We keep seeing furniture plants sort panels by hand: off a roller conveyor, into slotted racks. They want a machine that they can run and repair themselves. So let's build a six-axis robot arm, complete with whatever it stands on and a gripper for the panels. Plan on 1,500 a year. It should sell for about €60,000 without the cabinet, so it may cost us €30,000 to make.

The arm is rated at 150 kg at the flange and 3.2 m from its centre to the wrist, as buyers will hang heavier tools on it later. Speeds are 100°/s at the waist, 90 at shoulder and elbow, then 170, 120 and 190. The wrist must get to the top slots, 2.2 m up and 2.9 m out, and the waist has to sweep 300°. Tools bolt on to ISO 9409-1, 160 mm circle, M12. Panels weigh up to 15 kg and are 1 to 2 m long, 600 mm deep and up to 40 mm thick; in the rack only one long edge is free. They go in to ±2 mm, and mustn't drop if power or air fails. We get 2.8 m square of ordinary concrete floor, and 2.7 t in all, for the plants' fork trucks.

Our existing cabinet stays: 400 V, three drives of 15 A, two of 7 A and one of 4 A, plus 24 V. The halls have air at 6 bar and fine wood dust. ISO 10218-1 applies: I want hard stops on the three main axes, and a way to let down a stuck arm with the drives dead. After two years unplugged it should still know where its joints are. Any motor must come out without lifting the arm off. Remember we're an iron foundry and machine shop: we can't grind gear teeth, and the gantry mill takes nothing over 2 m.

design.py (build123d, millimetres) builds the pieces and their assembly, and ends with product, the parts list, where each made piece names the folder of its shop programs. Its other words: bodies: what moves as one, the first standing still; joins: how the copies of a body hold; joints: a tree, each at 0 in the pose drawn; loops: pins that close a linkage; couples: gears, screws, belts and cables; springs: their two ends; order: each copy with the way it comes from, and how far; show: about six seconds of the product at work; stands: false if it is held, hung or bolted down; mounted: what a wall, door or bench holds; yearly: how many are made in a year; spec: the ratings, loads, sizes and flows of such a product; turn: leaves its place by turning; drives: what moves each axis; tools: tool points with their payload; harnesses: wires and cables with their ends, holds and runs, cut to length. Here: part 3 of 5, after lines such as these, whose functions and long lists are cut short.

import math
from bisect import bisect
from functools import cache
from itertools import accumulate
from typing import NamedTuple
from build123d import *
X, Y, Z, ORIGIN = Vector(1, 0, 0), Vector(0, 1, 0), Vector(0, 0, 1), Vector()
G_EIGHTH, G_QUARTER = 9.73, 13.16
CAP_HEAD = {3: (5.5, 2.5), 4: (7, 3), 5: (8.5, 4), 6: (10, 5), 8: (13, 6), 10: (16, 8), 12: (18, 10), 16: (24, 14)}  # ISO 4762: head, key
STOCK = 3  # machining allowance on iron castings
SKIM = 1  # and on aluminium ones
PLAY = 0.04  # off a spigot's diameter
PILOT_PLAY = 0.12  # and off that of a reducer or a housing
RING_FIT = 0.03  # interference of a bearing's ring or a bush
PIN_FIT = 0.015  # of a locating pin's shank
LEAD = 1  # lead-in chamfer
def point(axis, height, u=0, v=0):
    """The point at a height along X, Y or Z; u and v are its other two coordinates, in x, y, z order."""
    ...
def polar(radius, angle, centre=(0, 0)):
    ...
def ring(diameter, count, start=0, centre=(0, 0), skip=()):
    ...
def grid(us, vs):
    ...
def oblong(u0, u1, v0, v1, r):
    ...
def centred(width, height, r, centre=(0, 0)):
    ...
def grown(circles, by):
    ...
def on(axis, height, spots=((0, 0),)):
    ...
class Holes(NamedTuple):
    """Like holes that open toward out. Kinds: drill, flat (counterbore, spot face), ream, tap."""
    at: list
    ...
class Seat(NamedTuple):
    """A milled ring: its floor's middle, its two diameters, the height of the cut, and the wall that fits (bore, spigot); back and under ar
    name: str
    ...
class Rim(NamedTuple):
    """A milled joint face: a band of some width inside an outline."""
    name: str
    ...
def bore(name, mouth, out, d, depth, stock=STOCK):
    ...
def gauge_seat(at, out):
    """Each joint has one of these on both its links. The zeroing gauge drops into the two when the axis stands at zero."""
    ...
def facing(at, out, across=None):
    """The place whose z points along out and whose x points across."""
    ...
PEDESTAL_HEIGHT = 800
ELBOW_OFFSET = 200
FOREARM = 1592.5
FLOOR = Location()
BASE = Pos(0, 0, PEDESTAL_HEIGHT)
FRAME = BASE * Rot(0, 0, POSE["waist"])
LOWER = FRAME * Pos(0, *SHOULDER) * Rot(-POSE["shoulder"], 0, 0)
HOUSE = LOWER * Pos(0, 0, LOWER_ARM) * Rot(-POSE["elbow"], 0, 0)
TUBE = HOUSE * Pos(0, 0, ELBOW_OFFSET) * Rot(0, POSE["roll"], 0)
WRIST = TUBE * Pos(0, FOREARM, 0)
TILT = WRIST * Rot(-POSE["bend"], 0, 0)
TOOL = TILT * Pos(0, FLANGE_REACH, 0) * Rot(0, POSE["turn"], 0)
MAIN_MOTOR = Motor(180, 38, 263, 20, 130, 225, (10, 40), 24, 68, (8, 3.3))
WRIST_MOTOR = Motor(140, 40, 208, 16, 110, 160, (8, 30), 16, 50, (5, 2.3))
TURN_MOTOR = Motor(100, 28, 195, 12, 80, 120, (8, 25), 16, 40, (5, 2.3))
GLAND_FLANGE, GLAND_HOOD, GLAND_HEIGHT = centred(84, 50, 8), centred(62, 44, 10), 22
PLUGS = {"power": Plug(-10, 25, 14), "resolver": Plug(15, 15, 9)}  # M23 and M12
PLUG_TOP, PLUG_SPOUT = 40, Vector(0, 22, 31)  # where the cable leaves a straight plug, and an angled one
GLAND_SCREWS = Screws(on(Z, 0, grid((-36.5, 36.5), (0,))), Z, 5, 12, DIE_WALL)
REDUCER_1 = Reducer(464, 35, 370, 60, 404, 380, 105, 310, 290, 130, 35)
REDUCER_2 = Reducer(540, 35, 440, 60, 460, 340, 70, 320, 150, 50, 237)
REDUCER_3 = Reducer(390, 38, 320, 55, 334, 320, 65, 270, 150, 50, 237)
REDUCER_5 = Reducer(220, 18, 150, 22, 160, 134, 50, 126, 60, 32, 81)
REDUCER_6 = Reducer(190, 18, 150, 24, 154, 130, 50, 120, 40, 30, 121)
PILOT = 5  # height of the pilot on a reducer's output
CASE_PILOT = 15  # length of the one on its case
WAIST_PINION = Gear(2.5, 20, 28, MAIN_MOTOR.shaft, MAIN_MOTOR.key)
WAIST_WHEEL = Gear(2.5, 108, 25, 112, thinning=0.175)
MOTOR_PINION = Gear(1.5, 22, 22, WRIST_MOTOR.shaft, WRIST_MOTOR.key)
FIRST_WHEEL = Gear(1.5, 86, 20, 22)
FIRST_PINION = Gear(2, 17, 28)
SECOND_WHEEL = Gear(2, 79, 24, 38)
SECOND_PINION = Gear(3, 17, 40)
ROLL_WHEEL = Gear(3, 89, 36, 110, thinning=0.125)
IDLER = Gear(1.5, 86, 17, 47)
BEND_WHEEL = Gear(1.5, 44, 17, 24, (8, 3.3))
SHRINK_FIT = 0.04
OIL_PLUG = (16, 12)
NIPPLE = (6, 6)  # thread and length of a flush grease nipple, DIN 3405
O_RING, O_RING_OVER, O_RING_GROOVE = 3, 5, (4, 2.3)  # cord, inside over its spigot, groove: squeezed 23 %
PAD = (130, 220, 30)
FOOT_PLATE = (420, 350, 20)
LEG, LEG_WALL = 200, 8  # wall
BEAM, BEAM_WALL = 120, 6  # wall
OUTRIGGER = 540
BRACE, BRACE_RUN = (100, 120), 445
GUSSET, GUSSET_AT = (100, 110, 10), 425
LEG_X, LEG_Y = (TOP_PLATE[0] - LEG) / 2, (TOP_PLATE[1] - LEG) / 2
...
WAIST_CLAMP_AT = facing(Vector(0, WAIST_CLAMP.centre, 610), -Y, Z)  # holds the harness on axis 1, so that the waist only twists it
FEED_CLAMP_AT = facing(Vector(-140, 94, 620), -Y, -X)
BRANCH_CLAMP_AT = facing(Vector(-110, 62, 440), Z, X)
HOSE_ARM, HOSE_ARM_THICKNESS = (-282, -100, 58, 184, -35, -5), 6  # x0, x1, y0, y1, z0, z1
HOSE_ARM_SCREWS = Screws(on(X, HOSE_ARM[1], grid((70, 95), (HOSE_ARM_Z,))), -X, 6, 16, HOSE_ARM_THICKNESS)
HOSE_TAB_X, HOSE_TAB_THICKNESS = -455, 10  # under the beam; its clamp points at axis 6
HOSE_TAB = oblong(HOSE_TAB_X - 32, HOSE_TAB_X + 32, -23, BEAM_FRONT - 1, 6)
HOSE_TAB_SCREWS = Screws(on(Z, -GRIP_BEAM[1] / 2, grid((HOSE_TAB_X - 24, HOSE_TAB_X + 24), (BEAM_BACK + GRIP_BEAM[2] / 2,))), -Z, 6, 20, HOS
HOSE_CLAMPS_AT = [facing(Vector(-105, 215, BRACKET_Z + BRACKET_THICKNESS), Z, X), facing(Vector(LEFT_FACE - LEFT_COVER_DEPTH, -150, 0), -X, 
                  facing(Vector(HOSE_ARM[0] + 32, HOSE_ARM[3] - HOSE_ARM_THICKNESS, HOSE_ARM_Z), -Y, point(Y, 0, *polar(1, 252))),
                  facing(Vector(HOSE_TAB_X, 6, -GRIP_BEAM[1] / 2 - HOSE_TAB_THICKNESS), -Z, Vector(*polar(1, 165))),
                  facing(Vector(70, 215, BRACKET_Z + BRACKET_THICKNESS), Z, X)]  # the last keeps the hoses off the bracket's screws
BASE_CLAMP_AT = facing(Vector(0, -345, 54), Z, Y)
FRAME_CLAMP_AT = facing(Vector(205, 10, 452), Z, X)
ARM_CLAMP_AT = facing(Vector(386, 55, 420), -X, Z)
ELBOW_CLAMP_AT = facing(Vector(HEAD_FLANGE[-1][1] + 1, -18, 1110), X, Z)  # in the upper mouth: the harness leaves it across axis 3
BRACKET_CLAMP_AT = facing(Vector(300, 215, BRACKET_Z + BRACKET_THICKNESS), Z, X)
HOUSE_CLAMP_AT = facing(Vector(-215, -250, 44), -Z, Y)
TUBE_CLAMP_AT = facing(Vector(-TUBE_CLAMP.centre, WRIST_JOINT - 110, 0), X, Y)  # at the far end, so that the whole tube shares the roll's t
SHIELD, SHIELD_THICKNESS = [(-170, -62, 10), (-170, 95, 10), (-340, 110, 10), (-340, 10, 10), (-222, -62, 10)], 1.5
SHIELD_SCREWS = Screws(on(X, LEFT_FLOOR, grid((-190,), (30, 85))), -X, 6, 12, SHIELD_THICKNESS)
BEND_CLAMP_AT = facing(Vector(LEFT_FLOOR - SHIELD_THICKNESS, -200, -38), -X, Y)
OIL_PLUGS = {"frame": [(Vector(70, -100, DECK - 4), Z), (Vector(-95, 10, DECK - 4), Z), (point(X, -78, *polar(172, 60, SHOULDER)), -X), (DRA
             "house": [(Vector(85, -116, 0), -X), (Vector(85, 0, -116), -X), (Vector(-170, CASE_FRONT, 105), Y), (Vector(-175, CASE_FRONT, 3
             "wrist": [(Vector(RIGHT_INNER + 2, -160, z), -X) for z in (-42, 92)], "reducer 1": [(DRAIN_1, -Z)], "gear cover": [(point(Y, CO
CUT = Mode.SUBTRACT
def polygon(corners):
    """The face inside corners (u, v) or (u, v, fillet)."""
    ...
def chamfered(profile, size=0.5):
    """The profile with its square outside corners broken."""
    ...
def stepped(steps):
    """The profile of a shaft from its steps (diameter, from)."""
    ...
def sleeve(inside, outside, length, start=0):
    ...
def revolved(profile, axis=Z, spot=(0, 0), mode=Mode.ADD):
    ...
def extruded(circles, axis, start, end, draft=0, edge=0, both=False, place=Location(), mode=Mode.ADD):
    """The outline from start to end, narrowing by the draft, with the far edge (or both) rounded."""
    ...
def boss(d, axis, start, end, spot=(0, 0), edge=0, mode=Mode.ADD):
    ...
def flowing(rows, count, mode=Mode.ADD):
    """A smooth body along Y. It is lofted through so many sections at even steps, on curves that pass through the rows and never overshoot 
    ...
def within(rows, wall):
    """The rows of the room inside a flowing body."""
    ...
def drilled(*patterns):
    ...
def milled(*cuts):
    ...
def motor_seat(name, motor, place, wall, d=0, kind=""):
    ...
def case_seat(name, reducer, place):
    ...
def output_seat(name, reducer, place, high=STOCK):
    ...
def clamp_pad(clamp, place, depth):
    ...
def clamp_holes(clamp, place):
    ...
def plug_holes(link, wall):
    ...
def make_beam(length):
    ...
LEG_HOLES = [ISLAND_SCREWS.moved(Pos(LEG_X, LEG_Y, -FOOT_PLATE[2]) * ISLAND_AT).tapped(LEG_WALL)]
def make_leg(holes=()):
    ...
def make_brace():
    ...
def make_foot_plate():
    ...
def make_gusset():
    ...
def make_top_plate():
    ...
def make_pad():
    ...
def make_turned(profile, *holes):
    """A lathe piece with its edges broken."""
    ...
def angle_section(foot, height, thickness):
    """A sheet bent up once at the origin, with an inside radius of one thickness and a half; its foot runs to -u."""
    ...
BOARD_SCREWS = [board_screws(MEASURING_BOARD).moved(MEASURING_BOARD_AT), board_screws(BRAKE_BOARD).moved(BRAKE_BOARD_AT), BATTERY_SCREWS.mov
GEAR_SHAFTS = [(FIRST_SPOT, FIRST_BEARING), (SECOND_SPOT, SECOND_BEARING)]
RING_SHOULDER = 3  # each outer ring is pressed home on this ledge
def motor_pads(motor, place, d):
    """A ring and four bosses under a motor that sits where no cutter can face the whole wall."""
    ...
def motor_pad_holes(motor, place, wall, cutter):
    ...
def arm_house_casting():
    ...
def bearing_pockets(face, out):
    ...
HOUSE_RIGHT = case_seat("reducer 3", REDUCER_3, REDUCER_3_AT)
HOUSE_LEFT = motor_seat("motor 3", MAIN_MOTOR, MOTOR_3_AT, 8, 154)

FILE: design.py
HOUSE_REAR = [Rim("cover face", Y, CASE_FACE, -Y, GEAR_CASE, CASE_RIM), bore("rear bearing", point(Y, CASE_FLOOR, *AXIS_4), -Y, REAR_BEARING[1] - RING_FIT, REAR_BEARING_Y - CASE_FLOOR, stock=10),
              *bearing_pockets(CASE_FLOOR, -Y), *[Seat("relief for the inner ring", point(Y, CASE_FLOOR + size[2] + 1, *spot), -Y, size[1] - 2 * RING_SHOULDER, 0, 1) for spot, size in GEAR_SHAFTS]]
HOUSE_FRONT = motor_seat("motor 4", WRIST_MOTOR, MOTOR_4_AT, 8, 194)
HOUSE_NOSE = [Seat("nose", point(Y, NOSE, *AXIS_4), Y, 318, 270), bore("front bearing", point(Y, NOSE, *AXIS_4), Y, FRONT_BEARING[1] - RING_FIT, NOSE - FRONT_BEARING_Y, stock=12)]
HOUSE_TOP = [Rim("bracket pad", Z, BRACKET_Z, Z, BRACKET_PAD, 36)]
HOUSE_HOLES = [CASE_3_SCREWS.moved(REDUCER_3_AT).tapped(), *motor_pad_holes(MAIN_MOTOR, MOTOR_3_AT, 0, 26), WRIST_MOTOR.screws().moved(MOTOR_4_AT).tapped(22), COVER_SCREWS.tapped(), BRACKET_SCREWS.tapped(),
               *clamp_holes(WRIST_CLAMP, HOUSE_CLAMP_AT), *plug_holes("house", 27), HOUSE_JACKING, gauge_seat(Vector(150, -ELBOW_BARREL[3][0], 0), -Y), gauge_seat(Vector(-154.5, 258, ELBOW_OFFSET), -X)]


def make_arm_house():
    with BuildPart() as house:
        add(arm_house_casting())
        milled(*HOUSE_RIGHT, *HOUSE_LEFT, *HOUSE_REAR, *HOUSE_NOSE, *HOUSE_FRONT, *HOUSE_TOP)
        drilled(COVER_DOWELS, *HOUSE_HOLES)
    return house.part


@cache
def gear_cover_casting():
    with BuildPart() as cover:
        extruded(GEAR_CASE, Y, CASE_FACE + SKIM, COVER_BACK, draft=16, edge=22)
        extruded(grown(GEAR_CASE, 2 - CASE_RIM), Y, CASE_FACE + SKIM, COVER_BACK + 8, draft=4, edge=14, mode=CUT)
        for spot, size in GEAR_SHAFTS:
            revolved([(0, COVER_BOSS), (size[1] / 2 + 7, COVER_BOSS), (size[1] / 2 + 9, COVER_BACK + 4), (0, COVER_BACK + 4)], Y, spot)
            revolved([(0, COVER_BOSS), (size[1] / 2 - RING_SHOULDER, COVER_BOSS), (size[1] / 2 - RING_SHOULDER - 2, COVER_BACK + 8, 4), (0, COVER_BACK + 8)], Y, spot, CUT)
        revolved([(0, COVER_BACK + 14), (16, COVER_BACK + 14), (21, COVER_BACK + 6), (17, COVER_BACK - 3, 2), (0, COVER_BACK - 3)], Y, COVER_PLUG)
        for p in DRESS_SCREWS.at:
            revolved([(0, COVER_BACK + DRESS_BOSS), (8, COVER_BACK + DRESS_BOSS, 3), (10, COVER_BACK + 4), (0, COVER_BACK + 4)], Y, (p.X, p.Z))
        revolved([(0, CASE_FACE), (66, CASE_FACE), (66, -322), (88, -340), (0, -340)], Y, AXIS_4, CUT)
        revolved(FUNNEL, Y, AXIS_4)
    return cover.part


GEAR_COVER_SEATS = [Rim("joint face", Y, CASE_FACE, Y, GEAR_CASE, CASE_RIM, SKIM), Seat("seal boss", point(Y, CASE_FACE, *AXIS_4), Y, 152, 110, SKIM),
                    bore("seal bore", point(Y, CASE_FACE, *AXIS_4), Y, REAR_SEAL[1], REAR_SEAL[2] + 1, stock=9), *bearing_pockets(COVER_BOSS, Y)]
GEAR_COVER_HOLES = [COVER_SCREWS.spot(36, 20), COVER_SCREWS.clear(), COVER_DOWELS._replace(out=Y), *plug_holes("gear cover", 16), DRESS_SCREWS.tapped()]


def make_gear_cover():
    with BuildPart() as cover:
        add(gear_cover_casting())
        milled(*GEAR_COVER_SEATS)
        drilled(*GEAR_COVER_HOLES)
    return cover.part


def make_hollow_shaft():
    with BuildPart() as shaft:
        revolved(chamfered(HOLLOW_SHAFT))
        o_ring_groove(SHAFT_PILOT, 0, 1)
        drilled(HOLLOW_SHAFT_SCREWS.clear())
    return shaft.part


BRACKET_THREADS = [TRUNK_CLAMP.screws().moved(BRACKET_CLAMP_AT).tapped(BRACKET_THICKNESS), *[HOSE_CLAMP.screws().moved(HOSE_CLAMPS_AT[k]).tapped(BRACKET_THICKNESS) for k in (0, -1)]]


def make_cable_bracket():
    x0, x1, y0, y1 = BRACKET
    with BuildPart() as bracket:
        extrude(Plane((x0, y1, BRACKET_Z), Y, X) * angle_section(y1 - y0, BRACKET_LIP, BRACKET_THICKNESS), x1 - x0, X)
        drilled(BRACKET_SCREWS.clear(), *BRACKET_THREADS)
    return bracket.part


# ================================================================ Arm tube and wrist
@cache
def arm_tube_casting():
    with BuildPart() as tube:
        extruded(grown(HATCH, 16), X, 50, HATCH_FACE + STOCK)
        revolved([(0, 440), (84, 440), (76, 680), (0, 680)], Y, mode=CUT)
        revolved(ARM_TUBE, Y)
        extruded(HATCH, X, 40, HATCH_FACE + 10, mode=CUT)
        clamp_pad(TUBE_CLAMP, TUBE_CLAMP_AT, 22)
    return tube.part


JOURNAL_END = FRONT_BEARING_Y + FRONT_BEARING[2]
SEAL_RING = [(FRONT_BEARING[0] / 2 - RING_FIT, 0), (FRONT_SEAL[0] / 2 - 3.5, 0), (FRONT_SEAL[0] / 2, 10), (FRONT_SEAL[0] / 2, COLLAR - JOURNAL_END), (FRONT_BEARING[0] / 2 - RING_FIT, COLLAR - JOURNAL_END)]  # track and lead-in to DIN 3760
TUBE_REAR = [Seat("shaft face", Y * TUBE_END, -Y, 170, 90), bore("shaft pilot", Y * TUBE_END, -Y, SHAFT_PILOT, 6), Seat("bearing journal", Y * COLLAR, -Y, 274, FRONT_BEARING[0] + RING_FIT, 95, "spigot")]
TUBE_FRONT = [Seat("wrist face", Y * WRIST_JOINT, Y, 230, 110), bore("wrist pilot", Y * WRIST_JOINT, Y, WRIST_PILOT, 7),
              Seat("screw face", Y * (WRIST_JOINT - WRIST_SCREWS.grip), -Y, 230, 180, 6, "under")]
TUBE_SIDE = [Rim("hatch face", X, HATCH_FACE, X, grown(HATCH, 16), 16)]
TUBE_HOLES = [HOLLOW_SHAFT_SCREWS.moved(HOLLOW_SHAFT_AT).tapped(), WRIST_SCREWS.clear(), HATCH_SCREWS.tapped(22), *clamp_holes(TUBE_CLAMP, TUBE_CLAMP_AT), WRIST_DOWEL, gauge_seat(Vector(-133.5, 287, 0), -X)]


def make_arm_tube():
    with BuildPart() as tube:
        add(arm_tube_casting())
        milled(*TUBE_REAR, *TUBE_FRONT, *TUBE_SIDE)
        drilled(*TUBE_HOLES)
    return tube.part


def make_hatch_cover():
    with BuildPart() as cover:
        extruded(grown(HATCH, 16), X, HATCH_FACE, HATCH_FACE + SHEET)
        drilled(HATCH_SCREWS.clear())
    return cover.part


def wrist_room():
    """The hollow under the shoulders, from the flange to the root of the fork."""
    left, right = WRIST_SIDES
    with BuildPart() as room:
        flowing(within(WRIST_BODY[1:6], WRIST_WALL), 9)
        extruded(oblong(left + WRIST_WALL, right - WRIST_WALL, WRIST_BACK + WRIST_FLANGE, FORK_ROOT - 2 * WRIST_WALL, 8), Z, -200, 200, mode=Mode.INTERSECT)
        extruded(grown(CHEEK, 3), X, LEFT_FACE, LEFT_FLOOR + WRIST_WALL, mode=CUT)
        extruded(MOTOR_5_WALL, X, RIGHT_FACE, RIGHT_INNER + 2, mode=CUT)
    return room.part


@cache
def wrist_casting():
    room, (_, x0, x1, z0, z1, *fullness) = wrist_room(), WRIST_BODY[-1]
    tips = [(y, x0, x1, z0 * high / FORK_TIP, z1 * high / FORK_TIP, *fullness) for high, y in (polar(FORK_TIP, angle) for angle in range(12, 85, 12))]
    with BuildPart() as wrist:
        flowing(WRIST_BODY + tips, 30)
        extruded(oblong(*WRIST_SIDES, WRIST_BACK - 20, FORK_TIP + 20, 5), Z, -200, 200, mode=Mode.INTERSECT)
        revolved(WRIST_NECK, Y)
        extruded(CHEEK, X, LEFT_FACE - STOCK, LEFT_INNER + WRIST_WALL)
        extruded(GEAR_CHEEK, X, RIGHT_FACE + STOCK, RIGHT_INNER - WRIST_WALL)
        extruded(oblong(LEFT_INNER, RIGHT_INNER + 2, FORK_ROOT, 200, 28), Z, -200, 200, mode=CUT)
        add(room, mode=CUT)
        extruded(grown(CHEEK, -CHEEK_RIM), X, LEFT_FACE - 10, LEFT_FLOOR, edge=3, mode=CUT)
        extruded(grown(GEAR_CHEEK, -CHEEK_RIM), X, RIGHT_FACE + 10, RIGHT_FLOOR, edge=3, mode=CUT)
        extruded(MOTOR_5_ROOM, X, LEFT_FACE - 10, RIGHT_INNER + 2, mode=CUT)
        boss(REDUCER_5.flange_d, X, RIGHT_INNER - STOCK, RIGHT_INNER + 4)
        motor_pads(WRIST_MOTOR, MOTOR_5_AT, 136)
        boss(REDUCER_5.spigot - 2 * STOCK, X, 100, RIGHT_FACE, mode=CUT)
        boss(WRIST_MOTOR.spigot - 2 * STOCK, X, 100, RIGHT_FACE, MOTOR_5_SPOT, mode=CUT)
        boss(SUPPORT_BEARING[1] - 8, X, LEFT_FACE, -100, mode=CUT)
        revolved(WRIST_THROAT, Y, mode=CUT)
    return wrist.part


WRIST_RIGHT = [Rim("gear cover face", X, RIGHT_FACE, X, GEAR_CHEEK, CHEEK_RIM), bore("reducer 5 bore", X * RIGHT_FLOOR, X, REDUCER_5.spigot, RIGHT_FLOOR - RIGHT_INNER + STOCK + 1),
               Seat("reducer 5 face", X * RIGHT_INNER, -X, REDUCER_5.flange_d + 2, REDUCER_5.spigot - 8, wall="back"), *motor_seat("motor 5", WRIST_MOTOR, MOTOR_5_AT, RIGHT_FLOOR - RIGHT_INNER, 138, "back")]
WRIST_LEFT = [Rim("cable cover face", X, LEFT_FACE, -X, CHEEK, CHEEK_RIM), bore("support bearing", X * LEFT_FLOOR, -X, SUPPORT_BEARING[1] + PLAY / 2, SUPPORT_BEARING[2] + SUPPORT_FLOAT, stock=4)]
WRIST_REAR = [Seat("pilot end", Y * (WRIST_BACK - 5), -Y, 132, 92), Seat("tube face", Y * WRIST_BACK, -Y, 228, WRIST_PILOT - PILOT_PLAY, 5, "spigot")]
WRIST_HOLES = [WRIST_SCREWS.moved(Pos(0, -FOREARM, 0)).tapped(), CASE_5_SCREWS.moved(REDUCER_5_AT).tapped(24), *motor_pad_holes(WRIST_MOTOR, MOTOR_5_AT, 0, 32), LEFT_COVER_SCREWS.tapped(), RIGHT_COVER_SCREWS.tapped(),
               Holes(on(X, RIGHT_FLOOR, IDLER_SPOTS), X, 28, 1, "flat"), Holes(on(X, STUD_FACE, IDLER_SPOTS), X, 16, 6.5, "flat"), IDLER_SCREWS.tapped(17), SHIELD_SCREWS.tapped(),
               BEND_CLAMP.screws().moved(Pos(X * SHIELD_THICKNESS) * BEND_CLAMP_AT).tapped(), Holes([point(X, RIGHT_FLOOR, at.Y, at.Z) for at, _ in OIL_PLUGS["wrist"]], X, OIL_PLUG[0], 26, "tap"),
               WRIST_DOWEL._replace(at=[WRIST_DOWEL.at[0] - Y * FOREARM], out=-Y), gauge_seat(Vector(-130, 0, 134), Z)]


def make_wrist_housing():
    with BuildPart() as wrist:
        add(wrist_casting())
        milled(*WRIST_RIGHT, *WRIST_LEFT, *WRIST_REAR)
        drilled(*WRIST_HOLES)
    return wrist.part


def dished_casting(circles, screws, axis, depth, dish, draft, crown, *threads):
    """A cover with a flat flange under its screws and a crowned dish; a cored boss backs each thread in it."""
    face, sign, height = screws.at[0].dot(axis), screws.out.dot(axis), COVER_BOSS_HEIGHT - COVER_WALL / 2
    with BuildPart() as cover:
        extruded(circles, axis, face - sign * SKIM, face + sign * screws.grip, draft=3, edge=2)
        extruded(dish, axis, face + sign * (screws.grip - 1), face + sign * depth, draft=draft, edge=crown)
        extruded(grown(dish, screws.grip * math.tan(math.radians(draft)) - COVER_WALL), axis, face - sign * SKIM, face + sign * (depth - COVER_WALL), draft=draft, edge=crown - 3, mode=CUT)
        for holes in threads:
            with Locations(*[facing(p - holes.out * (COVER_WALL / 2 + height / 2), -holes.out) for p in holes.at]):
                Cone(holes.d, holes.d - 0.5, height)
                Cone(holes.d / 3, holes.d / 3 + 0.3, height, mode=CUT)
    return cover.part


DISHES = {"Wrist cable cover": (CHEEK, LEFT_COVER_SCREWS, X, LEFT_COVER_DEPTH, grown(CHEEK, -14.5), 26, 22, HOSE_CLAMP.screws().moved(HOSE_CLAMPS_AT[1]).tapped(COVER_BOSS_HEIGHT)),
          "Wrist gear cover": (GEAR_CHEEK, RIGHT_COVER_SCREWS, X, RIGHT_COVER_DEPTH, grown(GEAR_CHEEK, -14.5), 18, 6.5),
          "Motor 6 cover": (TILT_BODY, TILT_COVER_SCREWS, Y, TILT_COVER_DEPTH, TILT_DISH, 3, 12)}


def dish_face(name):
    circles, screws, axis = DISHES[name][:3]
    return Rim("joint face", axis, screws.at[0].dot(axis), -screws.out, circles, 24, SKIM)


def make_dished_cover(name):
    with BuildPart() as cover:
        add(dished_casting(*DISHES[name]))
        milled(dish_face(name))
        drilled(DISHES[name][1].clear(), *DISHES[name][7:])
    return cover.part


def make_heat_shield():
    with BuildPart() as shield:
        extruded(SHIELD, X, LEFT_FLOOR, LEFT_FLOOR - SHIELD_THICKNESS)
        drilled(SHIELD_SCREWS.clear(), BEND_CLAMP.screws().moved(BEND_CLAMP_AT)._replace(grip=0).clear()._replace(depth=SHEET))
    return shield.part


@cache
def tilt_casting():
    with BuildPart() as tilt:
        extruded(TILT_BODY, Y, TILT_BACK - STOCK, 90)
        revolved(TILT_BELL, Y)
        extruded(oblong(HOSE_ARM[2], 108, HOSE_ARM[4] + 3, HOSE_ARM[5] - 3, 8), X, -60, HOSE_ARM[1], edge=2)
        revolved([(0, TILT_LEFT - STOCK), (50, TILT_LEFT - STOCK), (54, -80, 20), (65, -60), (65, TILT_RIGHT + STOCK), (0, TILT_RIGHT + STOCK)], X)
        extruded(TILT_ROOM, Y, TILT_BACK - 10, MOTOR_6_FACE + 2, mode=CUT)
        extruded(LEAD_CHANNEL, Y, TILT_BACK - 10, 0, mode=CUT)
        motor_pads(TURN_MOTOR, MOTOR_6_AT, 98)
        revolved(TILT_GEAR_ROOM, Y, mode=CUT)
        boss(46, X, TILT_LEFT - 10, 0, mode=CUT)
        boss(REDUCER_5.pilot - 2 * STOCK, X, 0, TILT_RIGHT + 10, mode=CUT)
    return tilt.part


TILT_FRONT = [*case_seat("reducer 6", REDUCER_6, REDUCER_6_AT), *motor_seat("motor 6", TURN_MOTOR, MOTOR_6_AT, 19, 100, "back")]
TILT_RIGHT_SEATS = output_seat("reducer 5", REDUCER_5, REDUCER_5_AT, 12)
TILT_LEFT_SEATS = [Seat("trunnion face", X * TILT_LEFT, -X, 106, 42), bore("trunnion seat", X * TILT_LEFT, -X, SUPPORT_BEARING[0] + 0.5, 6, stock=18)]
TILT_REAR = [Rim("cover face", Y, TILT_BACK, -Y, TILT_BODY, 20)]
TILT_HOLES = [CASE_6_SCREWS.moved(REDUCER_6_AT).tapped(), *motor_pad_holes(TURN_MOTOR, MOTOR_6_AT, 19, 20), OUTPUT_5_SCREWS.moved(REDUCER_5_AT).tapped(28), TRUNNION_SCREWS.moved(TRUNNION_SLEEVE_AT).tapped(), TILT_COVER_SCREWS.tapped(),
              HOSE_ARM_SCREWS.tapped(), gauge_seat(Vector(-100, 0, 52), Z), gauge_seat(Vector(0, 112, TILT_BELL[3][0]), Z)]


def make_tilt_housing():
    with BuildPart() as tilt:
        add(tilt_casting())
        milled(*TILT_FRONT, *TILT_RIGHT_SEATS, *TILT_LEFT_SEATS, *TILT_REAR)
        drilled(*TILT_HOLES)
    return tilt.part


HOSE_ARM_THREADS = HOSE_CLAMP.screws().moved(HOSE_CLAMPS_AT[2]).tapped(HOSE_ARM_THICKNESS)


def make_hose_arm():
    x0, x1, y0, y1, z0, z1 = HOSE_ARM
    with BuildPart() as arm:
        extrude(Plane((x1, y1, z0), Y, Z) * angle_section(y1 - y0, x1 - x0, HOSE_ARM_THICKNESS), z1 - z0, Z)
        drilled(HOSE_ARM_SCREWS.clear(), HOSE_ARM_THREADS)
    return arm.part


DISC_HOLES = [DISC_SCREWS.clear(), TOOL_THREADS, TOOL_DOWEL, gauge_seat(Vector(0, -DISC[4][0], -11), -Y)]


def make_turning_disc():
    return make_turned(DISC, *DISC_HOLES)


# ================================================================ Gripper
ADAPTER_HOLES = [TOOL_SCREWS.moved(DISC_AT.inverse())._replace(grip=BEAM_BACK).clear(), Holes([TOOL_DOWEL.at[0] + Z * BEAM_BACK, (DISC_AT.inverse() * Pos(BEAM_DOWEL.at[0])).position], Z, TOOL_DOWEL.d, BEAM_BACK + 1, "ream")]
CARRIERS_AT = [Pos(x, BEAM_FRONT, 0) for x in CARRIER_X]
SHELVES_AT = [Pos(x, BEAM_FRONT, 0) for x in CLAMP_X]


def make_tool_adapter():
    return make_turned(ADAPTER, *ADAPTER_HOLES)


def repeated(screws, places):
    return screws._replace(at=[p for place in places for p in screws.moved(place).at])


BEAM_SEAT = bore("seat of the adapter", Y * BEAM_BACK, -Y, BEAM_PILOT, PILOT + 0.5, stock=BEAM_PILOT / 2)
BEAM_HOLES = [TOOL_SCREWS.clear()._replace(depth=GRIP_BEAM[2] + 1), repeated(CARRIER_SCREWS, CARRIERS_AT).clear(), repeated(SHELF_SCREWS, SHELVES_AT).clear(), SENSOR_SCREWS.moved(SENSOR_AT).tapped(),
              HOSE_TAB_SCREWS.tapped()]


def make_gripper_beam():
    with BuildPart() as beam:
        extruded(centred(*GRIP_BEAM[:2], 4), Y, BEAM_BACK, BEAM_FRONT)
        milled(BEAM_SEAT)
        drilled(BEAM_WINDOWS, BEAM_DOWEL, *BEAM_HOLES)
    return beam.part


HOSE_TAB_HOLES = [HOSE_TAB_SCREWS.clear(), HOSE_CLAMP.screws().moved(HOSE_CLAMPS_AT[3]).tapped(HOSE_TAB_THICKNESS)]


def make_hose_tab():
    with BuildPart() as tab:
        extruded(HOSE_TAB, Z, -GRIP_BEAM[1] / 2, -GRIP_BEAM[1] / 2 - HOSE_TAB_THICKNESS)
        drilled(*HOSE_TAB_HOLES)
    return tab.part


CARRIER_HOLES = [CARRIER_SCREWS.tapped(), JAW_SCREWS.clear()]


def make_jaw_carrier():
    with BuildPart() as carrier:
        extrude(Plane.YZ * polygon(CARRIER), CARRIER_WIDTH / 2, both=True)
        drilled(*CARRIER_HOLES)
    return carrier.part


JAW_HOLES = [repeated(JAW_SCREWS, [Pos(x, 0, 0) for x in CARRIER_X]).tapped(JAW[2])]


def make_fixed_jaw():
    with BuildPart() as jaw:
        with Locations((0, JAW_Y, JAW_TOP - JAW[2] / 2)):
            Box(*JAW)
        drilled(*JAW_HOLES)
    return jaw.part


SHELF_HOLES = [CYLINDER_SCREWS.moved(CYLINDER_AT).clear(), SHELF_SCREWS.tapped()]
CYLINDER_SEAT = bore("seat of the cylinder", CYLINDER_AT.position, -Z, CYLINDER_BOSS[0], SHELF[2] + 1, stock=CYLINDER_BOSS[0] / 2)

def make_cylinder_shelf():
    with BuildPart() as shelf:
        with Locations((0, 0, SHELF_Z)):
            Box(*SHELF, align=(Align.CENTER, Align.MIN, Align.MIN))
        milled(CYLINDER_SEAT)
        drilled(*SHELF_HOLES)
    return shelf.part


# ================================================================ Bought parts
def hexagon(across_flats, start, end, mode=Mode.ADD):
    extrude(Pos(0, 0, start) * polygon(ring(across_flats / math.cos(math.pi / 6), 6)), end - start, Z, mode=mode)


def shank(d, length):
    return [(0, -length), (d / 2 - 0.6, -length), (d / 2, 0.6 - length), (d / 2, 0)]


def make_cap_screw(size, length):
    head, key = CAP_HEAD[size]
    with BuildPart() as screw:
        revolved([*shank(size, length), (head / 2, 0), (head / 2, 0.9 * size), (head / 2 - 0.09 * size, size), (0, size)])
        hexagon(key, 0.45 * size, size, CUT)
    return screw.part


def make_m24_bolt(length):
    with BuildPart() as bolt:
        hexagon(36, -length, 15)
        revolved([*shank(24, length), (18, 0), (21, 2.3), (21, 12.7), (17.9, 15), (0, 15)], mode=Mode.INTERSECT)
    return bolt.part


def make_anchor():
    """What stands above the floor of an anchor bolt, with its washer and nut."""
    with BuildPart() as anchor:
        boss(ANCHOR_SIZE, Z, -FOOT_PLATE[2], 55)
        boss(37, Z, 0, 3)
        hexagon(30, 3, 21)
    return anchor.part


def make_oil_plug():
    with BuildPart() as plug:
        revolved([*shank(*OIL_PLUG), (11, 0), (11, 3), (10, 4), (0, 4)])
        hexagon(8, -3, 4, CUT)
    return plug.part


def make_round(profile):
    with BuildPart() as piece:
        revolved(profile)
    return piece.part


def raceway(size, height, taper, gap=0):
    d, outside, width = size
    return (d + 0.32 * (outside - d)) / 2 + (height - width / 2) * math.tan(math.radians(taper)) + gap, height


def ball_groove(size, depth, gap=0):
    """In a ball bearing it holds the two rings together."""
    r, middle = raceway(size, size[2] / 2, 0, gap)
    return [(r, middle - 2 * depth), (r - depth, middle, 2 * depth), (r, middle + 2 * depth)] if depth else []


def make_inner_ring(size, taper=0, groove=0):
    d, outside, width = size
    return make_round([(d / 2, 0), raceway(size, 0, taper), *ball_groove(size, groove), raceway(size, width, taper), (d / 2, width)])


def make_outer_ring(size, taper=0, groove=0):
    d, outside, width = size
    cage, shoulder = [raceway(size, height, taper, 0.05) for height in (width - 0.5, 0.5)], (d + 0.7 * (outside - d)) / 2
    return make_round([(shoulder, 0), (outside / 2, 0), (outside / 2, width), (shoulder, width), (shoulder, width - 0.5), cage[0], *reversed(ball_groove(size, groove, 0.05)), cage[1], (shoulder, 0.5)])


def make_lip_seal(size):
    lip, rim, width = size[0] / 2, size[1] / 2, size[2]
    return make_round([(rim, 0), (rim, width), (lip + 1, width), (lip + 1, 5), (lip, 4), (lip, 3), (lip + 2, 1), (lip + 4, 1), (lip + 4, width - 3), (rim - 3, width - 3), (rim - 3, 0)])


def make_wiper():
    lip, rim, width = WIPER[0] / 2, WIPER[1] / 2, WIPER[2]
    return make_round([(rim, 0), (rim, width), (lip + 1, width), (lip + 1, 0), (lip, -2), (lip, -3), (lip + 3, 0)])


def make_circlip():
    with BuildPart() as clip:
        revolved(sleeve(EYE_BEARING[1] - 9, CIRCLIP[0], CIRCLIP[2]))
        Box(CIRCLIP[0], 16, 4 * CIRCLIP[2], align=(Align.MIN, Align.CENTER, Align.CENTER), mode=CUT)
    return clip.part


def make_nipple():
    with BuildPart() as nipple:
        revolved([*shank(*NIPPLE), (0, 0)])
        hexagon(7, 0, 3)
        revolved([(0, 1), (2.5, 3), (0, 3)], mode=CUT)
    return nipple.part


def make_dowel(d, length):
    return make_round(chamfered(sleeve(0, d, length), d / 10))


def make_diamond_pin(d, length, seated):
    """Its head is relieved along x, and bears on two lands: it clocks a piece that a pilot or a round dowel centres."""
    with BuildPart() as pin:
        extrude(Pos(0, 0, seated) * polygon([(0.38 * d, 0), (0, 0.75 * d), (-0.38 * d, 0), (0, -0.75 * d)]), length - seated, Z)
        revolved(chamfered(sleeve(0, d - PLAY / 2, length), d / 10), mode=Mode.INTERSECT)
        revolved(chamfered(sleeve(0, d + PIN_FIT, seated), d / 10)[:3] + [((d + PIN_FIT) / 2, seated), (0, seated)])
    return pin.part


def make_o_ring(spigot):
    with BuildPart() as seal:
        Torus((spigot + O_RING_OVER + O_RING) / 2, O_RING / 2)
    return seal.part


def o_ring_groove(spigot, face, into):
    width, depth = O_RING_GROOVE
    middle = spigot + O_RING_OVER + O_RING
    revolved(sleeve(middle - width, middle + width, into * depth, face), mode=CUT)


def make_lock_nut():
    thread, outside, width = LOCK_NUT
    with BuildPart() as nut:
        revolved(chamfered(sleeve(thread, outside, width), 1))
        with PolarLocations(outside / 2, 4):
            Box(10, 12, 2 * width, mode=CUT)
    return nut.part


def make_taper_lock():
    """As it sits with its screws drawn up: tight on the shaft and in the wheel."""
    with BuildPart() as lock:
        revolved(chamfered(sleeve(TAPER_LOCK[0] - 2 * SHRINK_FIT, TAPER_LOCK[1] + 2 * SHRINK_FIT, TAPER_LOCK[2]), LEAD))
        with Locations((0, 0, TAPER_LOCK[2] + 5)), PolarLocations((TAPER_LOCK[0] + TAPER_LOCK[1]) / 4, TAPER_LOCK_SCREWS):
            Cylinder(CAP_HEAD[10][0] / 2, 10)
    return lock.part


def rotor_steps(motor):
    """Resolver, brake disc, rear journal, magnets, front journal and shaft end."""
    journal, core = motor.shaft + 10, 0.46 * motor.side
    return [(core / 2, 8 - motor.length), (journal, 24 - motor.length), (1.2 * core, 40 - motor.length), (journal, 48 - motor.length), (core, 82 - motor.length), (journal, -30), (motor.shaft, 5), (0, motor.reach)]


def motor_threads(motor):
    return [] if motor is TURN_MOTOR else [motor.cover_screws().moved(motor.back()).tapped(), GLAND_SCREWS.moved(motor.socket()).tapped()]


def motor_sockets(motor):
    """Motor 6 has leads in place of sockets."""
    if motor is TURN_MOTOR:
        return [Holes([Vector(motor.side / 2, 0, -MOTOR_6_FACE)], X, *LEAD_WELL, "flat")]
    return [Holes([(motor.socket() * Pos(plug.x, 0, 0)).position], X, plug.d - 0.8, plug.sunk, "flat") for plug in PLUGS.values()]


def make_motor_plug(plug, angled=False):
    r = plug.d / 2
    with BuildPart() as body:
        revolved([(0, -plug.sunk), (r - 0.5, -plug.sunk), (r - 0.5, GLAND_HEIGHT - 5), (r + 0.3, GLAND_HEIGHT - 3), (r + 0.3, GLAND_HEIGHT), (r + 1.5, GLAND_HEIGHT), (r + 1.5, PLUG_TOP, 1.5), (0, PLUG_TOP)])
        if angled:
            boss(r + 1.5, Y, 0, PLUG_SPOUT.Y, (0, PLUG_SPOUT.Z))
    return body.part


def make_stator(motor):
    with BuildPart() as stator:
        extruded(motor.outline(), Z, -motor.flange, -motor.length)
        with Locations((0, 0, 30 - motor.length / 2)), PolarLocations(motor.side / 2, 4), GridLocations(0, motor.side / 4, 1, 2):
            Box(4, 6, motor.length - 130, mode=CUT)
        extruded(centred(motor.side + 2, motor.side + 2, 10), Z, 0, -motor.flange)
        boss(motor.spigot - PLAY, Z, 0, 4)
        o_ring_groove(motor.spigot, 0, -1)
        revolved(stepped([(d + 0.1, start - 0.05 * (d > before) + 0.05 * (d < before)) for (before, _), (d, start) in zip([(0, 0), *rotor_steps(motor)], rotor_steps(motor))]), mode=CUT)
        drilled(motor.screws().clear(), *motor_threads(motor), *motor_sockets(motor))
    return stator.part


def shaft_key(d, key, start, end, mode=Mode.ADD):
    with Locations((0, 0, start)):
        Box(d / 2 + key[1] - 0.3 * (mode == Mode.ADD), key[0] - 0.02 * (mode == Mode.ADD), end - start, align=(Align.MIN, Align.CENTER, Align.MIN), mode=mode)


def make_rotor(motor):
    with BuildPart() as rotor:
        revolved(chamfered(stepped(rotor_steps(motor))))
        shaft_key(motor.shaft, motor.key, motor.reach - motor.shaft - 4, motor.reach - 1)
    return rotor.part


def disc_chamber(reducer, gap):
    """The line between case and carrier: two main bearings, and the cycloid discs between them."""
    r, discs = reducer.core / 2 + gap, reducer.core * 0.56 + gap
    return [(r, -reducer.back), (r, -10 - gap), (discs, -10 - gap), (discs, reducer.flange / 2 + gap), (r, reducer.flange / 2 + gap), (r, (reducer.flange + reducer.height) / 2 + (1 if gap else 2))]


def make_reducer_case(reducer, screws):
    inside, spigot = disc_chamber(reducer, 0.05), (reducer.spigot - PILOT_PLAY) / 2
    with BuildPart() as case:
        revolved([*inside, (reducer.nose_d / 2, inside[-1][1]), (reducer.nose_d / 2, reducer.flange), (reducer.flange_d / 2, reducer.flange), (reducer.flange_d / 2, 0),
                  (spigot, 0), (spigot, -CASE_PILOT), (spigot - 7, -CASE_PILOT), (spigot - 7, -reducer.back)])
        o_ring_groove(reducer.spigot, 0, 1)
        drilled(screws.clear()._replace(kind="flat", depth=screws.grip))
    return case.part


OUTPUT_O_RINGS = {REDUCER_1: [REDUCER_1.pilot], REDUCER_5: [REDUCER_5.pilot, 110]}  # on reducer 5, inside and outside the screws that come through from the oil
DRAIN_1_THREAD = Holes([DRAIN_1], -Z, OIL_PLUG[0], OIL_PLUG[1] + 4, "tap")


def make_reducer_output(reducer, screws):
    hole, pilot, top = reducer.input_d / 2 + 0.05, (reducer.pilot - PILOT_PLAY) / 2, reducer.height + PILOT
    middle = [(80, top), (80, top - 12.05), (hole, top - 12.05)] if reducer is REDUCER_1 else [(0, top), (0, 10.05), (hole + 4, 10.05), (hole + 4, -0.05), (hole, -0.05)] if reducer is REDUCER_5 else [(0, top), (0, 12), (hole, 12)]
    outside = disc_chamber(reducer, 0)
    with BuildPart() as carrier:
        revolved([*outside, (reducer.output_d / 2, outside[-1][1]), (reducer.output_d / 2, reducer.height), (pilot, reducer.height), (pilot, top), *middle, (hole, -reducer.back)])
        for spigot in OUTPUT_O_RINGS.get(reducer, ()):
            o_ring_groove(spigot, reducer.height, -1)
        if reducer is REDUCER_1:
            drilled(Holes([DRAIN_1], -Z, 14, top + reducer.back), DRAIN_1_THREAD)
        drilled(*([screws.spot(11), screws.clear()] if reducer is REDUCER_5 else [screws.tapped()]))
    return carrier.part


CENTRE_GEAR_THREADS = WAIST_WHEEL_SCREWS.moved(Pos(0, 0, WAIST_WHEEL_Z - NECK_TOP)).tapped()


def make_centre_gear():
    face, track, top = WAIST_WHEEL_Z - NECK_TOP, WAIST_SEAL[0] / 2, WAIST_SEAL_Z + WAIST_SEAL[2] + 1 - NECK_TOP
    with BuildPart() as gear:
        steps = stepped([(REDUCER_1.input_d, -REDUCER_1.back), (156, face - 20), (WAIST_WHEEL.bore - PLAY, face), (0, face + WAIST_WHEEL.width + 2)])
        revolved([*steps[:-1], (track, steps[-1][1]), (track, top - 6), (track - 2.8, top), (0, top)])
        Hole(50)
        drilled(CENTRE_GEAR_THREADS)
    return gear.part


def make_input_gear(reducer, motor, distance):
    """It comes loose with the reducer, is shrunk on its motor's shaft at the bench, and slides into mesh."""
    r, bore_r, mouth, floor = reducer.input_d / 2, (motor.shaft - PLAY / 2) / 2, 8 - distance, motor.reach + 1 - distance
    with BuildPart() as gear:
        revolved(chamfered([(0, floor), (bore_r, floor), (bore_r, mouth), (r, mouth), (r, 10), (0, 10)], LEAD))
        shaft_key(motor.shaft, motor.key, -distance, motor.reach - distance, CUT)
    return gear.part


def make_input_shaft():
    shoulder = RIGHT_INNER - TRAIN_X
    with BuildPart() as shaft:
        revolved(stepped([(BEND_WHEEL.bore, shoulder - BEND_WHEEL.width), (REDUCER_5.input_d, shoulder), (REDUCER_5.input_d + 8, 0), (0, 10)]))
        shaft_key(BEND_WHEEL.bore, BEND_WHEEL.key, shoulder - BEND_WHEEL.width + 1, shoulder)
    return shaft.part


def make_clamp(clamp):
    with BuildPart() as block:
        extruded(centred(24, clamp.size() + 28, 3), Z, 0, clamp.height())
        boss(clamp.bore, X, -12, 12, (0, clamp.centre), mode=CUT)
        drilled(clamp.screws().tapped() if clamp.tapped else clamp.screws().clear())
    return block.part


def make_grommet(name):
    r, hole = RECESS_ENTRIES[name][2:]
    return make_round([(hole, -24), (r - 1, -24), (r + 0.3, -20), (r + 0.3, 0), (r + 4, 0), (r + 4, 3), (hole, 3)])


def make_power_socket():
    with BuildPart() as socket:
        extruded(centred(POWER_HOOD[0], 114, 5), Z, 0, POWER_SCREWS.grip)
        extruded(centred(*POWER_HOOD[:2], 6), Z, 0, 22)
        extruded(grown(centred(*POWER_CUTOUT, 3), -0.5), Z, 0, -10)
        drilled(POWER_SCREWS.clear(), HOOD_SCREWS.tapped())
    return socket.part


def make_power_hood():
    with BuildPart() as hood:
        extruded(centred(*POWER_HOOD[:2], 9), Z, 22, POWER_HOOD[2], edge=3)
        boss(30, Y, -40, -72, (0, 42), edge=4)
        with Locations(*on(Z, 32, grid((0,), (-28, 28)))):
            Cylinder(6, 66, rotation=(0, 90, 0))
        drilled(HOOD_SCREWS.clear())
    return hood.part


def make_earth_bar():
    with BuildPart() as bar:
        extruded(centred(*EARTH_BAR[:2], 1), Z, 0, EARTH_BAR[2])
        for x in EARTH_WAYS:
            boss(7, Z, EARTH_BAR[2], EARTH_BAR[2] + 4, (x, 0), edge=1)
        drilled(EARTH_SCREWS.moved(EARTH_BAR_AT.inverse()).clear(), Holes(on(Y, EARTH_BAR[1] / 2, grid(EARTH_WAYS, (EARTH_BAR[2] / 2,))), Y, 5.5, EARTH_BAR[1] + 1))
    return bar.part


def make_signal_socket():
    with BuildPart() as socket:
        extruded(centred(35, 35, 4), Z, 0, SIGNAL_SCREWS.grip)
        revolved(stepped([(SIGNAL_CUTOUT - 0.5, -20), (23, 0), (0, 18)]))
        drilled(SIGNAL_SCREWS.clear())
    return socket.part


def make_battery():
    with BuildPart() as battery:
        extruded(centred(*BATTERY[:2], 8), Z, 0, BATTERY[2], edge=5)
        extruded(centred(BATTERY[0] + 28, 14, 4), Z, 0, BATTERY_SCREWS.grip)
        drilled(BATTERY_SCREWS.clear())
    return battery.part


STANDOFF_THREAD = Holes(on(Z, STANDOFF[2]), Z, STANDOFF[0], 10, "tap")


def make_standoff():
    with BuildPart() as post:
        revolved([*shank(*STANDOFF[:2]), (0, 0)])
        hexagon(8, 0, STANDOFF[2])
        drilled(STANDOFF_THREAD)
    return post.part


def make_brake_button():
    shoulder = BRAKE_BOARD_AT.position.X - BOARD_THICKNESS - RECESS_FACE + SHEET
    return make_round(chamfered(stepped([(BUTTON[0], 0), (BUTTON[1], shoulder), (0, shoulder + SHEET + GUARD_THICKNESS - 1)])))


def make_panel_sensor():
    with BuildPart() as sensor:
        extruded(centred(*SENSOR[:2], 3), Z, 0, SENSOR[2])
        drilled(SENSOR_SCREWS.clear())
    return sensor.part


ISLAND_THREADS = repeated(VALVE_SCREWS, VALVES_AT).tapped()


def make_valve_island():
    """The manifold rail; it feeds the valves and their coils from below."""
    with BuildPart() as rail:
        extruded(centred(*ISLAND[:2], 3), Z, 0, ISLAND[2])
        extruded(centred(ISLAND_HEAD[0], ISLAND[1], 3, (ISLAND_HEAD_X, 0)), Z, ISLAND[2], ISLAND_HEAD[1], edge=2)
        drilled(ISLAND_SCREWS.clear(), ISLAND_THREADS)
    return rail.part


def make_valve():
    with BuildPart() as valve:
        extruded(centred(*VALVE[:2], 2), Z, 0, VALVE[2])
        drilled(VALVE_SCREWS.clear(), VALVE_PORTS)
    return valve.part


def make_valve_coil():
    middle = (0, (VALVE[1] + VALVE_COIL[1]) / 2)
    with BuildPart() as coil:
        extruded(centred(*VALVE_COIL[:2], 4, middle), Z, 0, VALVE_COIL[2], edge=2)
        boss(5, Z, VALVE_COIL[2], VALVE[2], middle)  # manual override
    return coil.part


def make_valve_fitting():
    with BuildPart() as fitting:
        revolved([*shank(G_EIGHTH, FITTING[0]), (6, 0), (6, FITTING[1] - 4), (4.5, FITTING[1] - 4), (4.5, FITTING[1] - 2), (6, FITTING[1] - 2), (6, FITTING[1]), (0, FITTING[1])])
        hexagon(13, 0, 6)
    return fitting.part


def make_throttle():
    """A one-way throttle whose push-in spout swivels on its hollow screw."""
    d, height = THROTTLE
    with BuildPart() as throttle:
        revolved([*shank(G_QUARTER, FITTING[0]), (d / 2, 0), (d / 2, height, 2), (0, height)])
        hexagon(13, height, height + 5)
        boss(12, X, 0, THROTTLE_SPOUT.X, (0, THROTTLE_SPOUT.Z), edge=1)
    return throttle.part


def piston_steps(gap=0):
    rear, front = CYLINDER_CAP - CYLINDER[1], -CYLINDER_CAP - CYLINDER_STROKE
    return [(CYLINDER_BORE + gap, rear - gap), (CYLINDER_ROD + gap, front + (CYLINDER_STROKE if gap else 0)), (0, ROD_END)]


AIR_DUCTS = [Holes(CYLINDER_PORTS.at, Y, 5, CYLINDER[0] / 2 - 11), *[Holes([Vector(0, 13, p.Z)], out, 4, CYLINDER_CAP / 2 + 1, "flat") for p, out in zip(CYLINDER_PORTS.at, (Z, -Z))]]


def make_cylinder():
    side, length = CYLINDER
    with BuildPart() as barrel:
        revolved(stepped([(CYLINDER_BOSS[0] - 0.1, -length - 4), (CYLINDER_BORE + 5, -length), (CYLINDER_BOSS[0] - 0.1, 0), (0, CYLINDER_BOSS[1])]))
        for port in CYLINDER_PORTS.at:
            extruded(centred(side, side, 6), Z, port.Z - CYLINDER_CAP / 2, port.Z + CYLINDER_CAP / 2)
            boss(9, Y, 0, -side / 2 - 2, (0, port.Z))  # cushioning screw
        for p in CYLINDER_SCREWS.at:
            boss(TIE_ROD, Z, 0, -length, (p.X, p.Y))
        revolved(stepped(piston_steps(0.1)), mode=CUT)
        drilled(CYLINDER_SCREWS.tapped(), CYLINDER_PORTS, *AIR_DUCTS)
    return barrel.part


PAD_THREAD = Holes(on(Z, ROD_END), Z, 8, 12, "tap")
PAD_STUD = (PAD_THREAD.d, 10)


def make_cylinder_rod():
    with BuildPart() as rod:
        revolved(stepped(piston_steps()))
        drilled(PAD_THREAD)
    return rod.part


# ================================================================ Places
def meshed(gap, driver, driven, direction):
    """Where a gap of the driven gear points, if one of the driver's points to gap and the driven gear lies in that direction."""
    return direction + 180 + (180 + (direction - gap) * driver.teeth) / driven.teeth


def clocked(axis, height, spot, out, angle):
    return facing(point(axis, height, *spot), out, point(axis, 0, *polar(1, angle)))


def heading(a, b):
    return math.degrees(math.atan2(b[1] - a[1], b[0] - a[0]))


SECOND_GAP = meshed(0, ROLL_WHEEL, SECOND_PINION, heading(AXIS_4, SECOND_SPOT))
FIRST_GAP = meshed(SECOND_GAP, SECOND_WHEEL, FIRST_PINION, heading(SECOND_SPOT, FIRST_SPOT))
IDLER_GAPS = [gap := meshed(TRAIN_ANGLE, BEND_WHEEL, IDLER, TRAIN_ANGLE), meshed(gap, IDLER, IDLER, TRAIN_ANGLE)]
ROTOR_1 = FRAME * clocked(Z, DECK, MOTOR_1_SPOT, -Z, meshed(0, WAIST_WHEEL, WAIST_PINION, MOTOR_1_ANGLE))
ROTOR_4 = HOUSE * clocked(Y, CASE_FRONT, MOTOR_4_SPOT, -Y, meshed(FIRST_GAP, FIRST_WHEEL, MOTOR_PINION, heading(FIRST_SPOT, MOTOR_4_SPOT)))
ROTOR_5 = WRIST * clocked(X, RIGHT_INNER, MOTOR_5_SPOT, X, meshed(IDLER_GAPS[1], IDLER, MOTOR_PINION, TRAIN_ANGLE))
FIRST = HOUSE * clocked(Y, CASE_FLOOR, FIRST_SPOT, -Y, FIRST_GAP)
SECOND = HOUSE * clocked(Y, CASE_FLOOR, SECOND_SPOT, -Y, SECOND_GAP)
IDLERS = [WRIST * clocked(X, TRAIN_X, spot, X, gap) for spot, gap in zip(IDLER_SPOTS, IDLER_GAPS)]
MOTORS = [FRAME * MOTOR_1_AT, FRAME * MOTOR_2_AT, HOUSE * MOTOR_3_AT, HOUSE * MOTOR_4_AT, WRIST * MOTOR_5_AT, TILT * MOTOR_6_AT]
MOTOR_TYPES = [MAIN_MOTOR] * 3 + [WRIST_MOTOR] * 2 + [TURN_MOTOR]
MOTOR_COPIES = [(f"{kind} motor-{k}", f"{kind} rotor-{k}") for kind, count in (("Main", 3), ("Wrist", 2), ("Turn", 1)) for k in range(1, count + 1)]
SOCKETS = [place * motor.socket() for place, motor in zip(MOTORS, MOTOR_TYPES)]
PLUGS_AT = {kind: [place * Pos(plug.x, 0, 0) for place in SOCKETS[:5]] for kind, plug in PLUGS.items()}
REDUCERS = {1: BASE * REDUCER_1_AT, 2: FRAME * REDUCER_2_AT, 3: HOUSE * REDUCER_3_AT, 5: WRIST * REDUCER_5_AT, 6: TILT * REDUCER_6_AT}
COVER_PINS_AT = [HOUSE * facing(p + Y * COVER_DOWELS.depth, -Y, COVER_DOWELS.at[1] - COVER_DOWELS.at[0]) for p in COVER_DOWELS.at]
ROLL_SEAT = TUBE * facing(Y * ROLL_WHEEL_Y, -Y, X)
ROLL_FRONT, ROLL_REAR = TUBE * facing(Y * FRONT_BEARING_Y, Y), TUBE * facing(Y * REAR_BEARING_Y, -Y)
SUPPORT = WRIST * facing(X * LEFT_FLOOR, X)
EYE_SEAT = ROD * facing(X * -EYE_BEARING[2] / 2, X)
GUIDE_AT = BALANCER * Pos(0, 0, CAN_NOSE)
POWER, SIGNAL = (BASE * SOCKET_AT * Pos(*spot, SOCKET_THICKNESS) for spot in (POWER_AT, SIGNAL_AT))
EARTH = BASE * EARTH_BAR_AT * Pos(0, 0, EARTH_WASHER[2])
CORNERS = grid((-1, 1), (-1, 1))
OUTRIGGERS = [facing(Vector(sx * LEG_X, sy * LEG_Y, 0) + out * LEG / 2, Z, out) for sx, sy in CORNERS for out in (sx * X, sy * Y)]
BEAM_TOP = FOOT_PLATE[2] + BEAM
BRACE_MIDDLE = BRACE_RUN / 2 - BRACE[1] / math.sqrt(8)
TIE_LEVELS = [(BEAM_TOP - BEAM / 2, 0), (LEG_TOP - BEAM / 2, 24)]  # height, set outward
CYLINDERS = [TOOL * place * CYLINDER_AT for place in SHELVES_AT]
THROTTLES = {(k, stroke): place * facing(port, Y, point(Y, 0, *polar(1, side * THROTTLE_SPLAY - 90))) for k, place in enumerate(CYLINDERS, 1) for stroke, port, side in zip(STROKES, CYLINDER_PORTS.at, (-1, 1))}
VALVES = [ISLAND_AT * place for place in VALVES_AT]
VALVE_FITTINGS = {(k, stroke): place * Pos(port) for k, place in enumerate(VALVES, 1) for stroke, port in zip(STROKES, VALVE_PORTS.at)}
CLAMPS = {"Trunk clamp": (TRUNK_CLAMP, [BASE * BASE_CLAMP_AT, FRAME * FRAME_CLAMP_AT, HOUSE * BRACKET_CLAMP_AT]), "Arm clamp": (ARM_CLAMP, [LOWER * ARM_CLAMP_AT]),
          "Wrist clamp": (WRIST_CLAMP, [HOUSE * HOUSE_CLAMP_AT]), "Bend clamp": (BEND_CLAMP, [WRIST * BEND_CLAMP_AT]), "Tube clamp": (TUBE_CLAMP, [TUBE * TUBE_CLAMP_AT]),
          "Waist clamp": (WAIST_CLAMP, [FRAME * WAIST_CLAMP_AT]), "Elbow clamp": (ELBOW_CLAMP, [LOWER * ELBOW_CLAMP_AT]), "Feed clamp": (FEED_CLAMP, [FRAME * FEED_CLAMP_AT]),
          "Frame clamp": (FRAME_CLAMP, [FRAME * BRANCH_CLAMP_AT]), "Hose clamp": (HOSE_CLAMP, [frame * place for frame, place in zip((HOUSE, WRIST, TILT, TOOL, HOUSE), HOSE_CLAMPS_AT)])}
CLAMP_COPIES = {f"{name}-{k}": (clamp, place) for name, (clamp, places) in CLAMPS.items() for k, place in enumerate(places, 1)}
DAMPER_COPIES = {f"{name}-{k}": (stop, LOWER * foot) for name, (stop, feet) in DAMPERS.items() for k, foot in enumerate(feet, 1)}
O_RINGS = {  # what each ring seals: the spigot that it lies round, and the joint face, with z into the groove
    **{f"motor {k}": (motor.spigot, place * Rot(180, 0, 0)) for k, (motor, place) in enumerate(zip(MOTOR_TYPES, MOTORS), 1)},
    **{f"case {axis}": (reducer.spigot, REDUCERS[axis]) for axis, reducer in zip(REDUCERS, (REDUCER_1, REDUCER_2, REDUCER_3, REDUCER_5, REDUCER_6))},
    "output 1": (REDUCER_1.pilot, REDUCERS[1] * facing(Z * REDUCER_1.height, -Z)),
    **{f"output 5 {side}": (spigot, REDUCERS[5] * facing(Z * REDUCER_5.height, -Z)) for side, spigot in zip(("inside", "outside"), OUTPUT_O_RINGS[REDUCER_5])},
    "hollow shaft": (SHAFT_PILOT, TUBE * HOLLOW_SHAFT_AT),
}
O_RING_PLACES, O_RING_NAMES = {}, {}
for role, (spigot_d, where) in O_RINGS.items():
    same = O_RING_PLACES.setdefault(spigot_d, [])
    same.append(where * Pos(0, 0, O_RING_GROOVE[1] - O_RING / 2))
    O_RING_NAMES[role] = f"O-ring {spigot_d + O_RING_OVER}x{O_RING}-{len(same)}"

FASTENINGS = {  # what each set of cap screws holds; class 12.9, set with locking fluid, which also seals the threads that end in oil
    "valve island": (ISLAND_SCREWS, ISLAND_AT), "valves": (repeated(VALVE_SCREWS, VALVES_AT), ISLAND_AT), "case 1": (CASE_1_SCREWS, REDUCERS[1]), "base cover": (BASE_COVER_SCREWS, BASE),
    "blank plate": (BLANK_SCREWS, BASE * BLANK_AT), "connector plate": (SOCKET_PLATE_SCREWS, BASE * SOCKET_AT), "power socket": (POWER_SCREWS, POWER), "power hood": (HOOD_SCREWS, POWER),
    "signal socket": (SIGNAL_SCREWS, SIGNAL), "earth": (EARTH_SCREWS, BASE), "zero mark": (MARK_SCREWS, BASE * MARK_AT), "waist wheel": (WAIST_WHEEL_SCREWS, FRAME * Pos(0, 0, WAIST_WHEEL_Z)),
    "frame": (OUTPUT_1_SCREWS, REDUCERS[1]), "protection tube": (GUIDE_TUBE_SCREWS._replace(grip=GUIDE_TUBE_SCREWS.grip + GUIDE_TUBE_WASHER[2]), FRAME * Pos(0, 0, DECK)), "case 2": (CASE_2_SCREWS, REDUCERS[2]),

    "measuring board": (BOARD_SCREWS[0], FRAME), "brake board": (BOARD_SCREWS[1], FRAME), "battery": (BOARD_SCREWS[2], FRAME), "recess cover": (RECESS_SCREWS, FRAME), "battery lid": (LID_SCREWS, FRAME),
    "button guard": (GUARD_SCREWS, FRAME * GUARD_AT), "lower arm": (OUTPUT_2_SCREWS, LOWER * OUTPUT_2_AT), "front shaft": (FRONT_SHAFT_SCREW, LOWER), "elbow": (OUTPUT_3_SCREWS, LOWER * OUTPUT_3_AT),
    "rod guide": (GUIDE_SCREWS, GUIDE_AT), "end plate": (END_PLATE_SCREWS, BALANCER), "cap": (CAP_SCREWS, BALANCER * CAP_AT), "lifting thread": (CAN_PLUG_SCREW, BALANCER), "transport threads": (CRADLE_SCREWS, FRAME),
    "switch thread": (SKIRT_SCREW, FRAME), "dress threads": (DRESS_SCREWS, HOUSE),
    "case 3": (CASE_3_SCREWS, REDUCERS[3]), "gear cover": (COVER_SCREWS, HOUSE), "bracket": (BRACKET_SCREWS, HOUSE),
    "hollow shaft": (HOLLOW_SHAFT_SCREWS, TUBE * HOLLOW_SHAFT_AT), "hatch": (HATCH_SCREWS, TUBE), "wrist": (WRIST_SCREWS, TUBE), "case 5": (CASE_5_SCREWS, REDUCERS[5]), "idlers": (IDLER_SCREWS, WRIST),
    "heat shield": (SHIELD_SCREWS, WRIST), "cable cover": (LEFT_COVER_SCREWS, WRIST), "wrist gear cover": (RIGHT_COVER_SCREWS, WRIST), "tilt housing": (OUTPUT_5_SCREWS, TILT * REDUCER_5_AT),
    "trunnion": (TRUNNION_SCREWS, TILT * TRUNNION_SLEEVE_AT), "motor 6 cover": (TILT_COVER_SCREWS, TILT), "hose arm": (HOSE_ARM_SCREWS, TILT), "case 6": (CASE_6_SCREWS, REDUCERS[6]), "disc": (DISC_SCREWS, TOOL * DISC_AT),
    "tool": (TOOL_SCREWS, TOOL), "carriers": (repeated(CARRIER_SCREWS, CARRIERS_AT), TOOL), "jaw": (repeated(JAW_SCREWS, CARRIERS_AT), TOOL), "shelves": (repeated(SHELF_SCREWS, SHELVES_AT), TOOL),
    "cylinders": (repeated(CYLINDER_SCREWS, CYLINDERS), FLOOR), "sensor": (SENSOR_SCREWS, TOOL * SENSOR_AT), "hose tab": (HOSE_TAB_SCREWS, TOOL),
    **{f"motor {k + 1}": (MOTOR_TYPES[k].screws(), MOTORS[k]) for k in range(6)},
    **{f"motor {k + 1} cover": (MOTOR_TYPES[k].cover_screws(), MOTORS[k] * MOTOR_TYPES[k].back()) for k in range(5)},
    **{name: (stop.screws(), place) for name, (stop, place) in DAMPER_COPIES.items()},
    **{f"rear shaft {k}": (REAR_SHAFT_SCREW, BALANCER * place) for k, place in enumerate(REAR_SHAFTS_AT, 1)},
    **{f"gland {k + 1}": (GLAND_SCREWS, SOCKETS[k]) for k in range(5)},
    **{name: (clamp.screws(), place) for name, (clamp, place) in CLAMP_COPIES.items()},
}
SCREW_PLACES, SCREW_NAMES = {}, {}
for role, (pattern, where) in FASTENINGS.items():
    same = SCREW_PLACES.setdefault((pattern.size, pattern.length), [])
    SCREW_NAMES[role] = [f"Screw M{pattern.size}x{pattern.length}-{len(same) + k + 1}" for k in range(len(pattern.at))]
    same += [where * facing(head, pattern.out) for head in pattern.heads()]


def copies(piece, places):
    return [place * piece for place in places]


def cap_screws(size, length):
    return copies(make_cap_screw(size, length), SCREW_PLACES[size, length])


def o_rings(spigot):
    return copies(make_o_ring(spigot), O_RING_PLACES[spigot])


def along(place, *heights):
    return [place * Pos(0, 0, height) for height in heights]


if __name__ == "__main__":
    assembly = Compound(children=[
        *copies(make_foot_plate(), [place * Pos(FOOT_AT, 0, 0) for place in OUTRIGGERS]),  # Foot plate
        *copies(make_beam(OUTRIGGER), [place * facing(Z * (BEAM_TOP - BEAM / 2), X, Y) for place in OUTRIGGERS]),  # Outrigger
        Pos(-LEG_X, -LEG_Y, FOOT_PLATE[2]) * make_leg(LEG_HOLES),  # Manifold leg-1
        *copies(make_leg(), [Pos(sx * LEG_X, sy * LEG_Y, FOOT_PLATE[2]) for sx, sy in CORNERS[1:]]),  # Leg
        *copies(make_beam(2 * LEG_X - LEG), [facing((LEG / 2 - LEG_X, side * (LEG_Y + out), z), X, Y) for z, out in TIE_LEVELS for side in (-1, 1)]),  # Cross tie
        *copies(make_beam(2 * LEG_Y - LEG), [facing((side * (LEG_X + out), LEG / 2 - LEG_Y, z), Y, X) for z, out in TIE_LEVELS for side in (-1, 1)]),  # Side tie
        *copies(make_brace(), [place * facing((BRACE_MIDDLE, 0, BEAM_TOP + BRACE_MIDDLE), X - Z, Y) for place in OUTRIGGERS]),  # Brace
        *copies(make_gusset(), [place * facing((GUSSET_AT - side * GUSSET[2] / 2, side * BEAM / 2, FOOT_PLATE[2]), side * X, side * Y) for place in OUTRIGGERS for side in (-1, 1)]),  # Gusset
        Pos(0, 0, LEG_TOP) * make_top_plate(),  # Top plate-1
        *copies(make_pad(), [facing((sx * PAD_AT[0], sy * PAD_AT[1], PEDESTAL_HEIGHT - PAD[2]), Z, sy * X) for sx, sy in CORNERS]),  # Pad
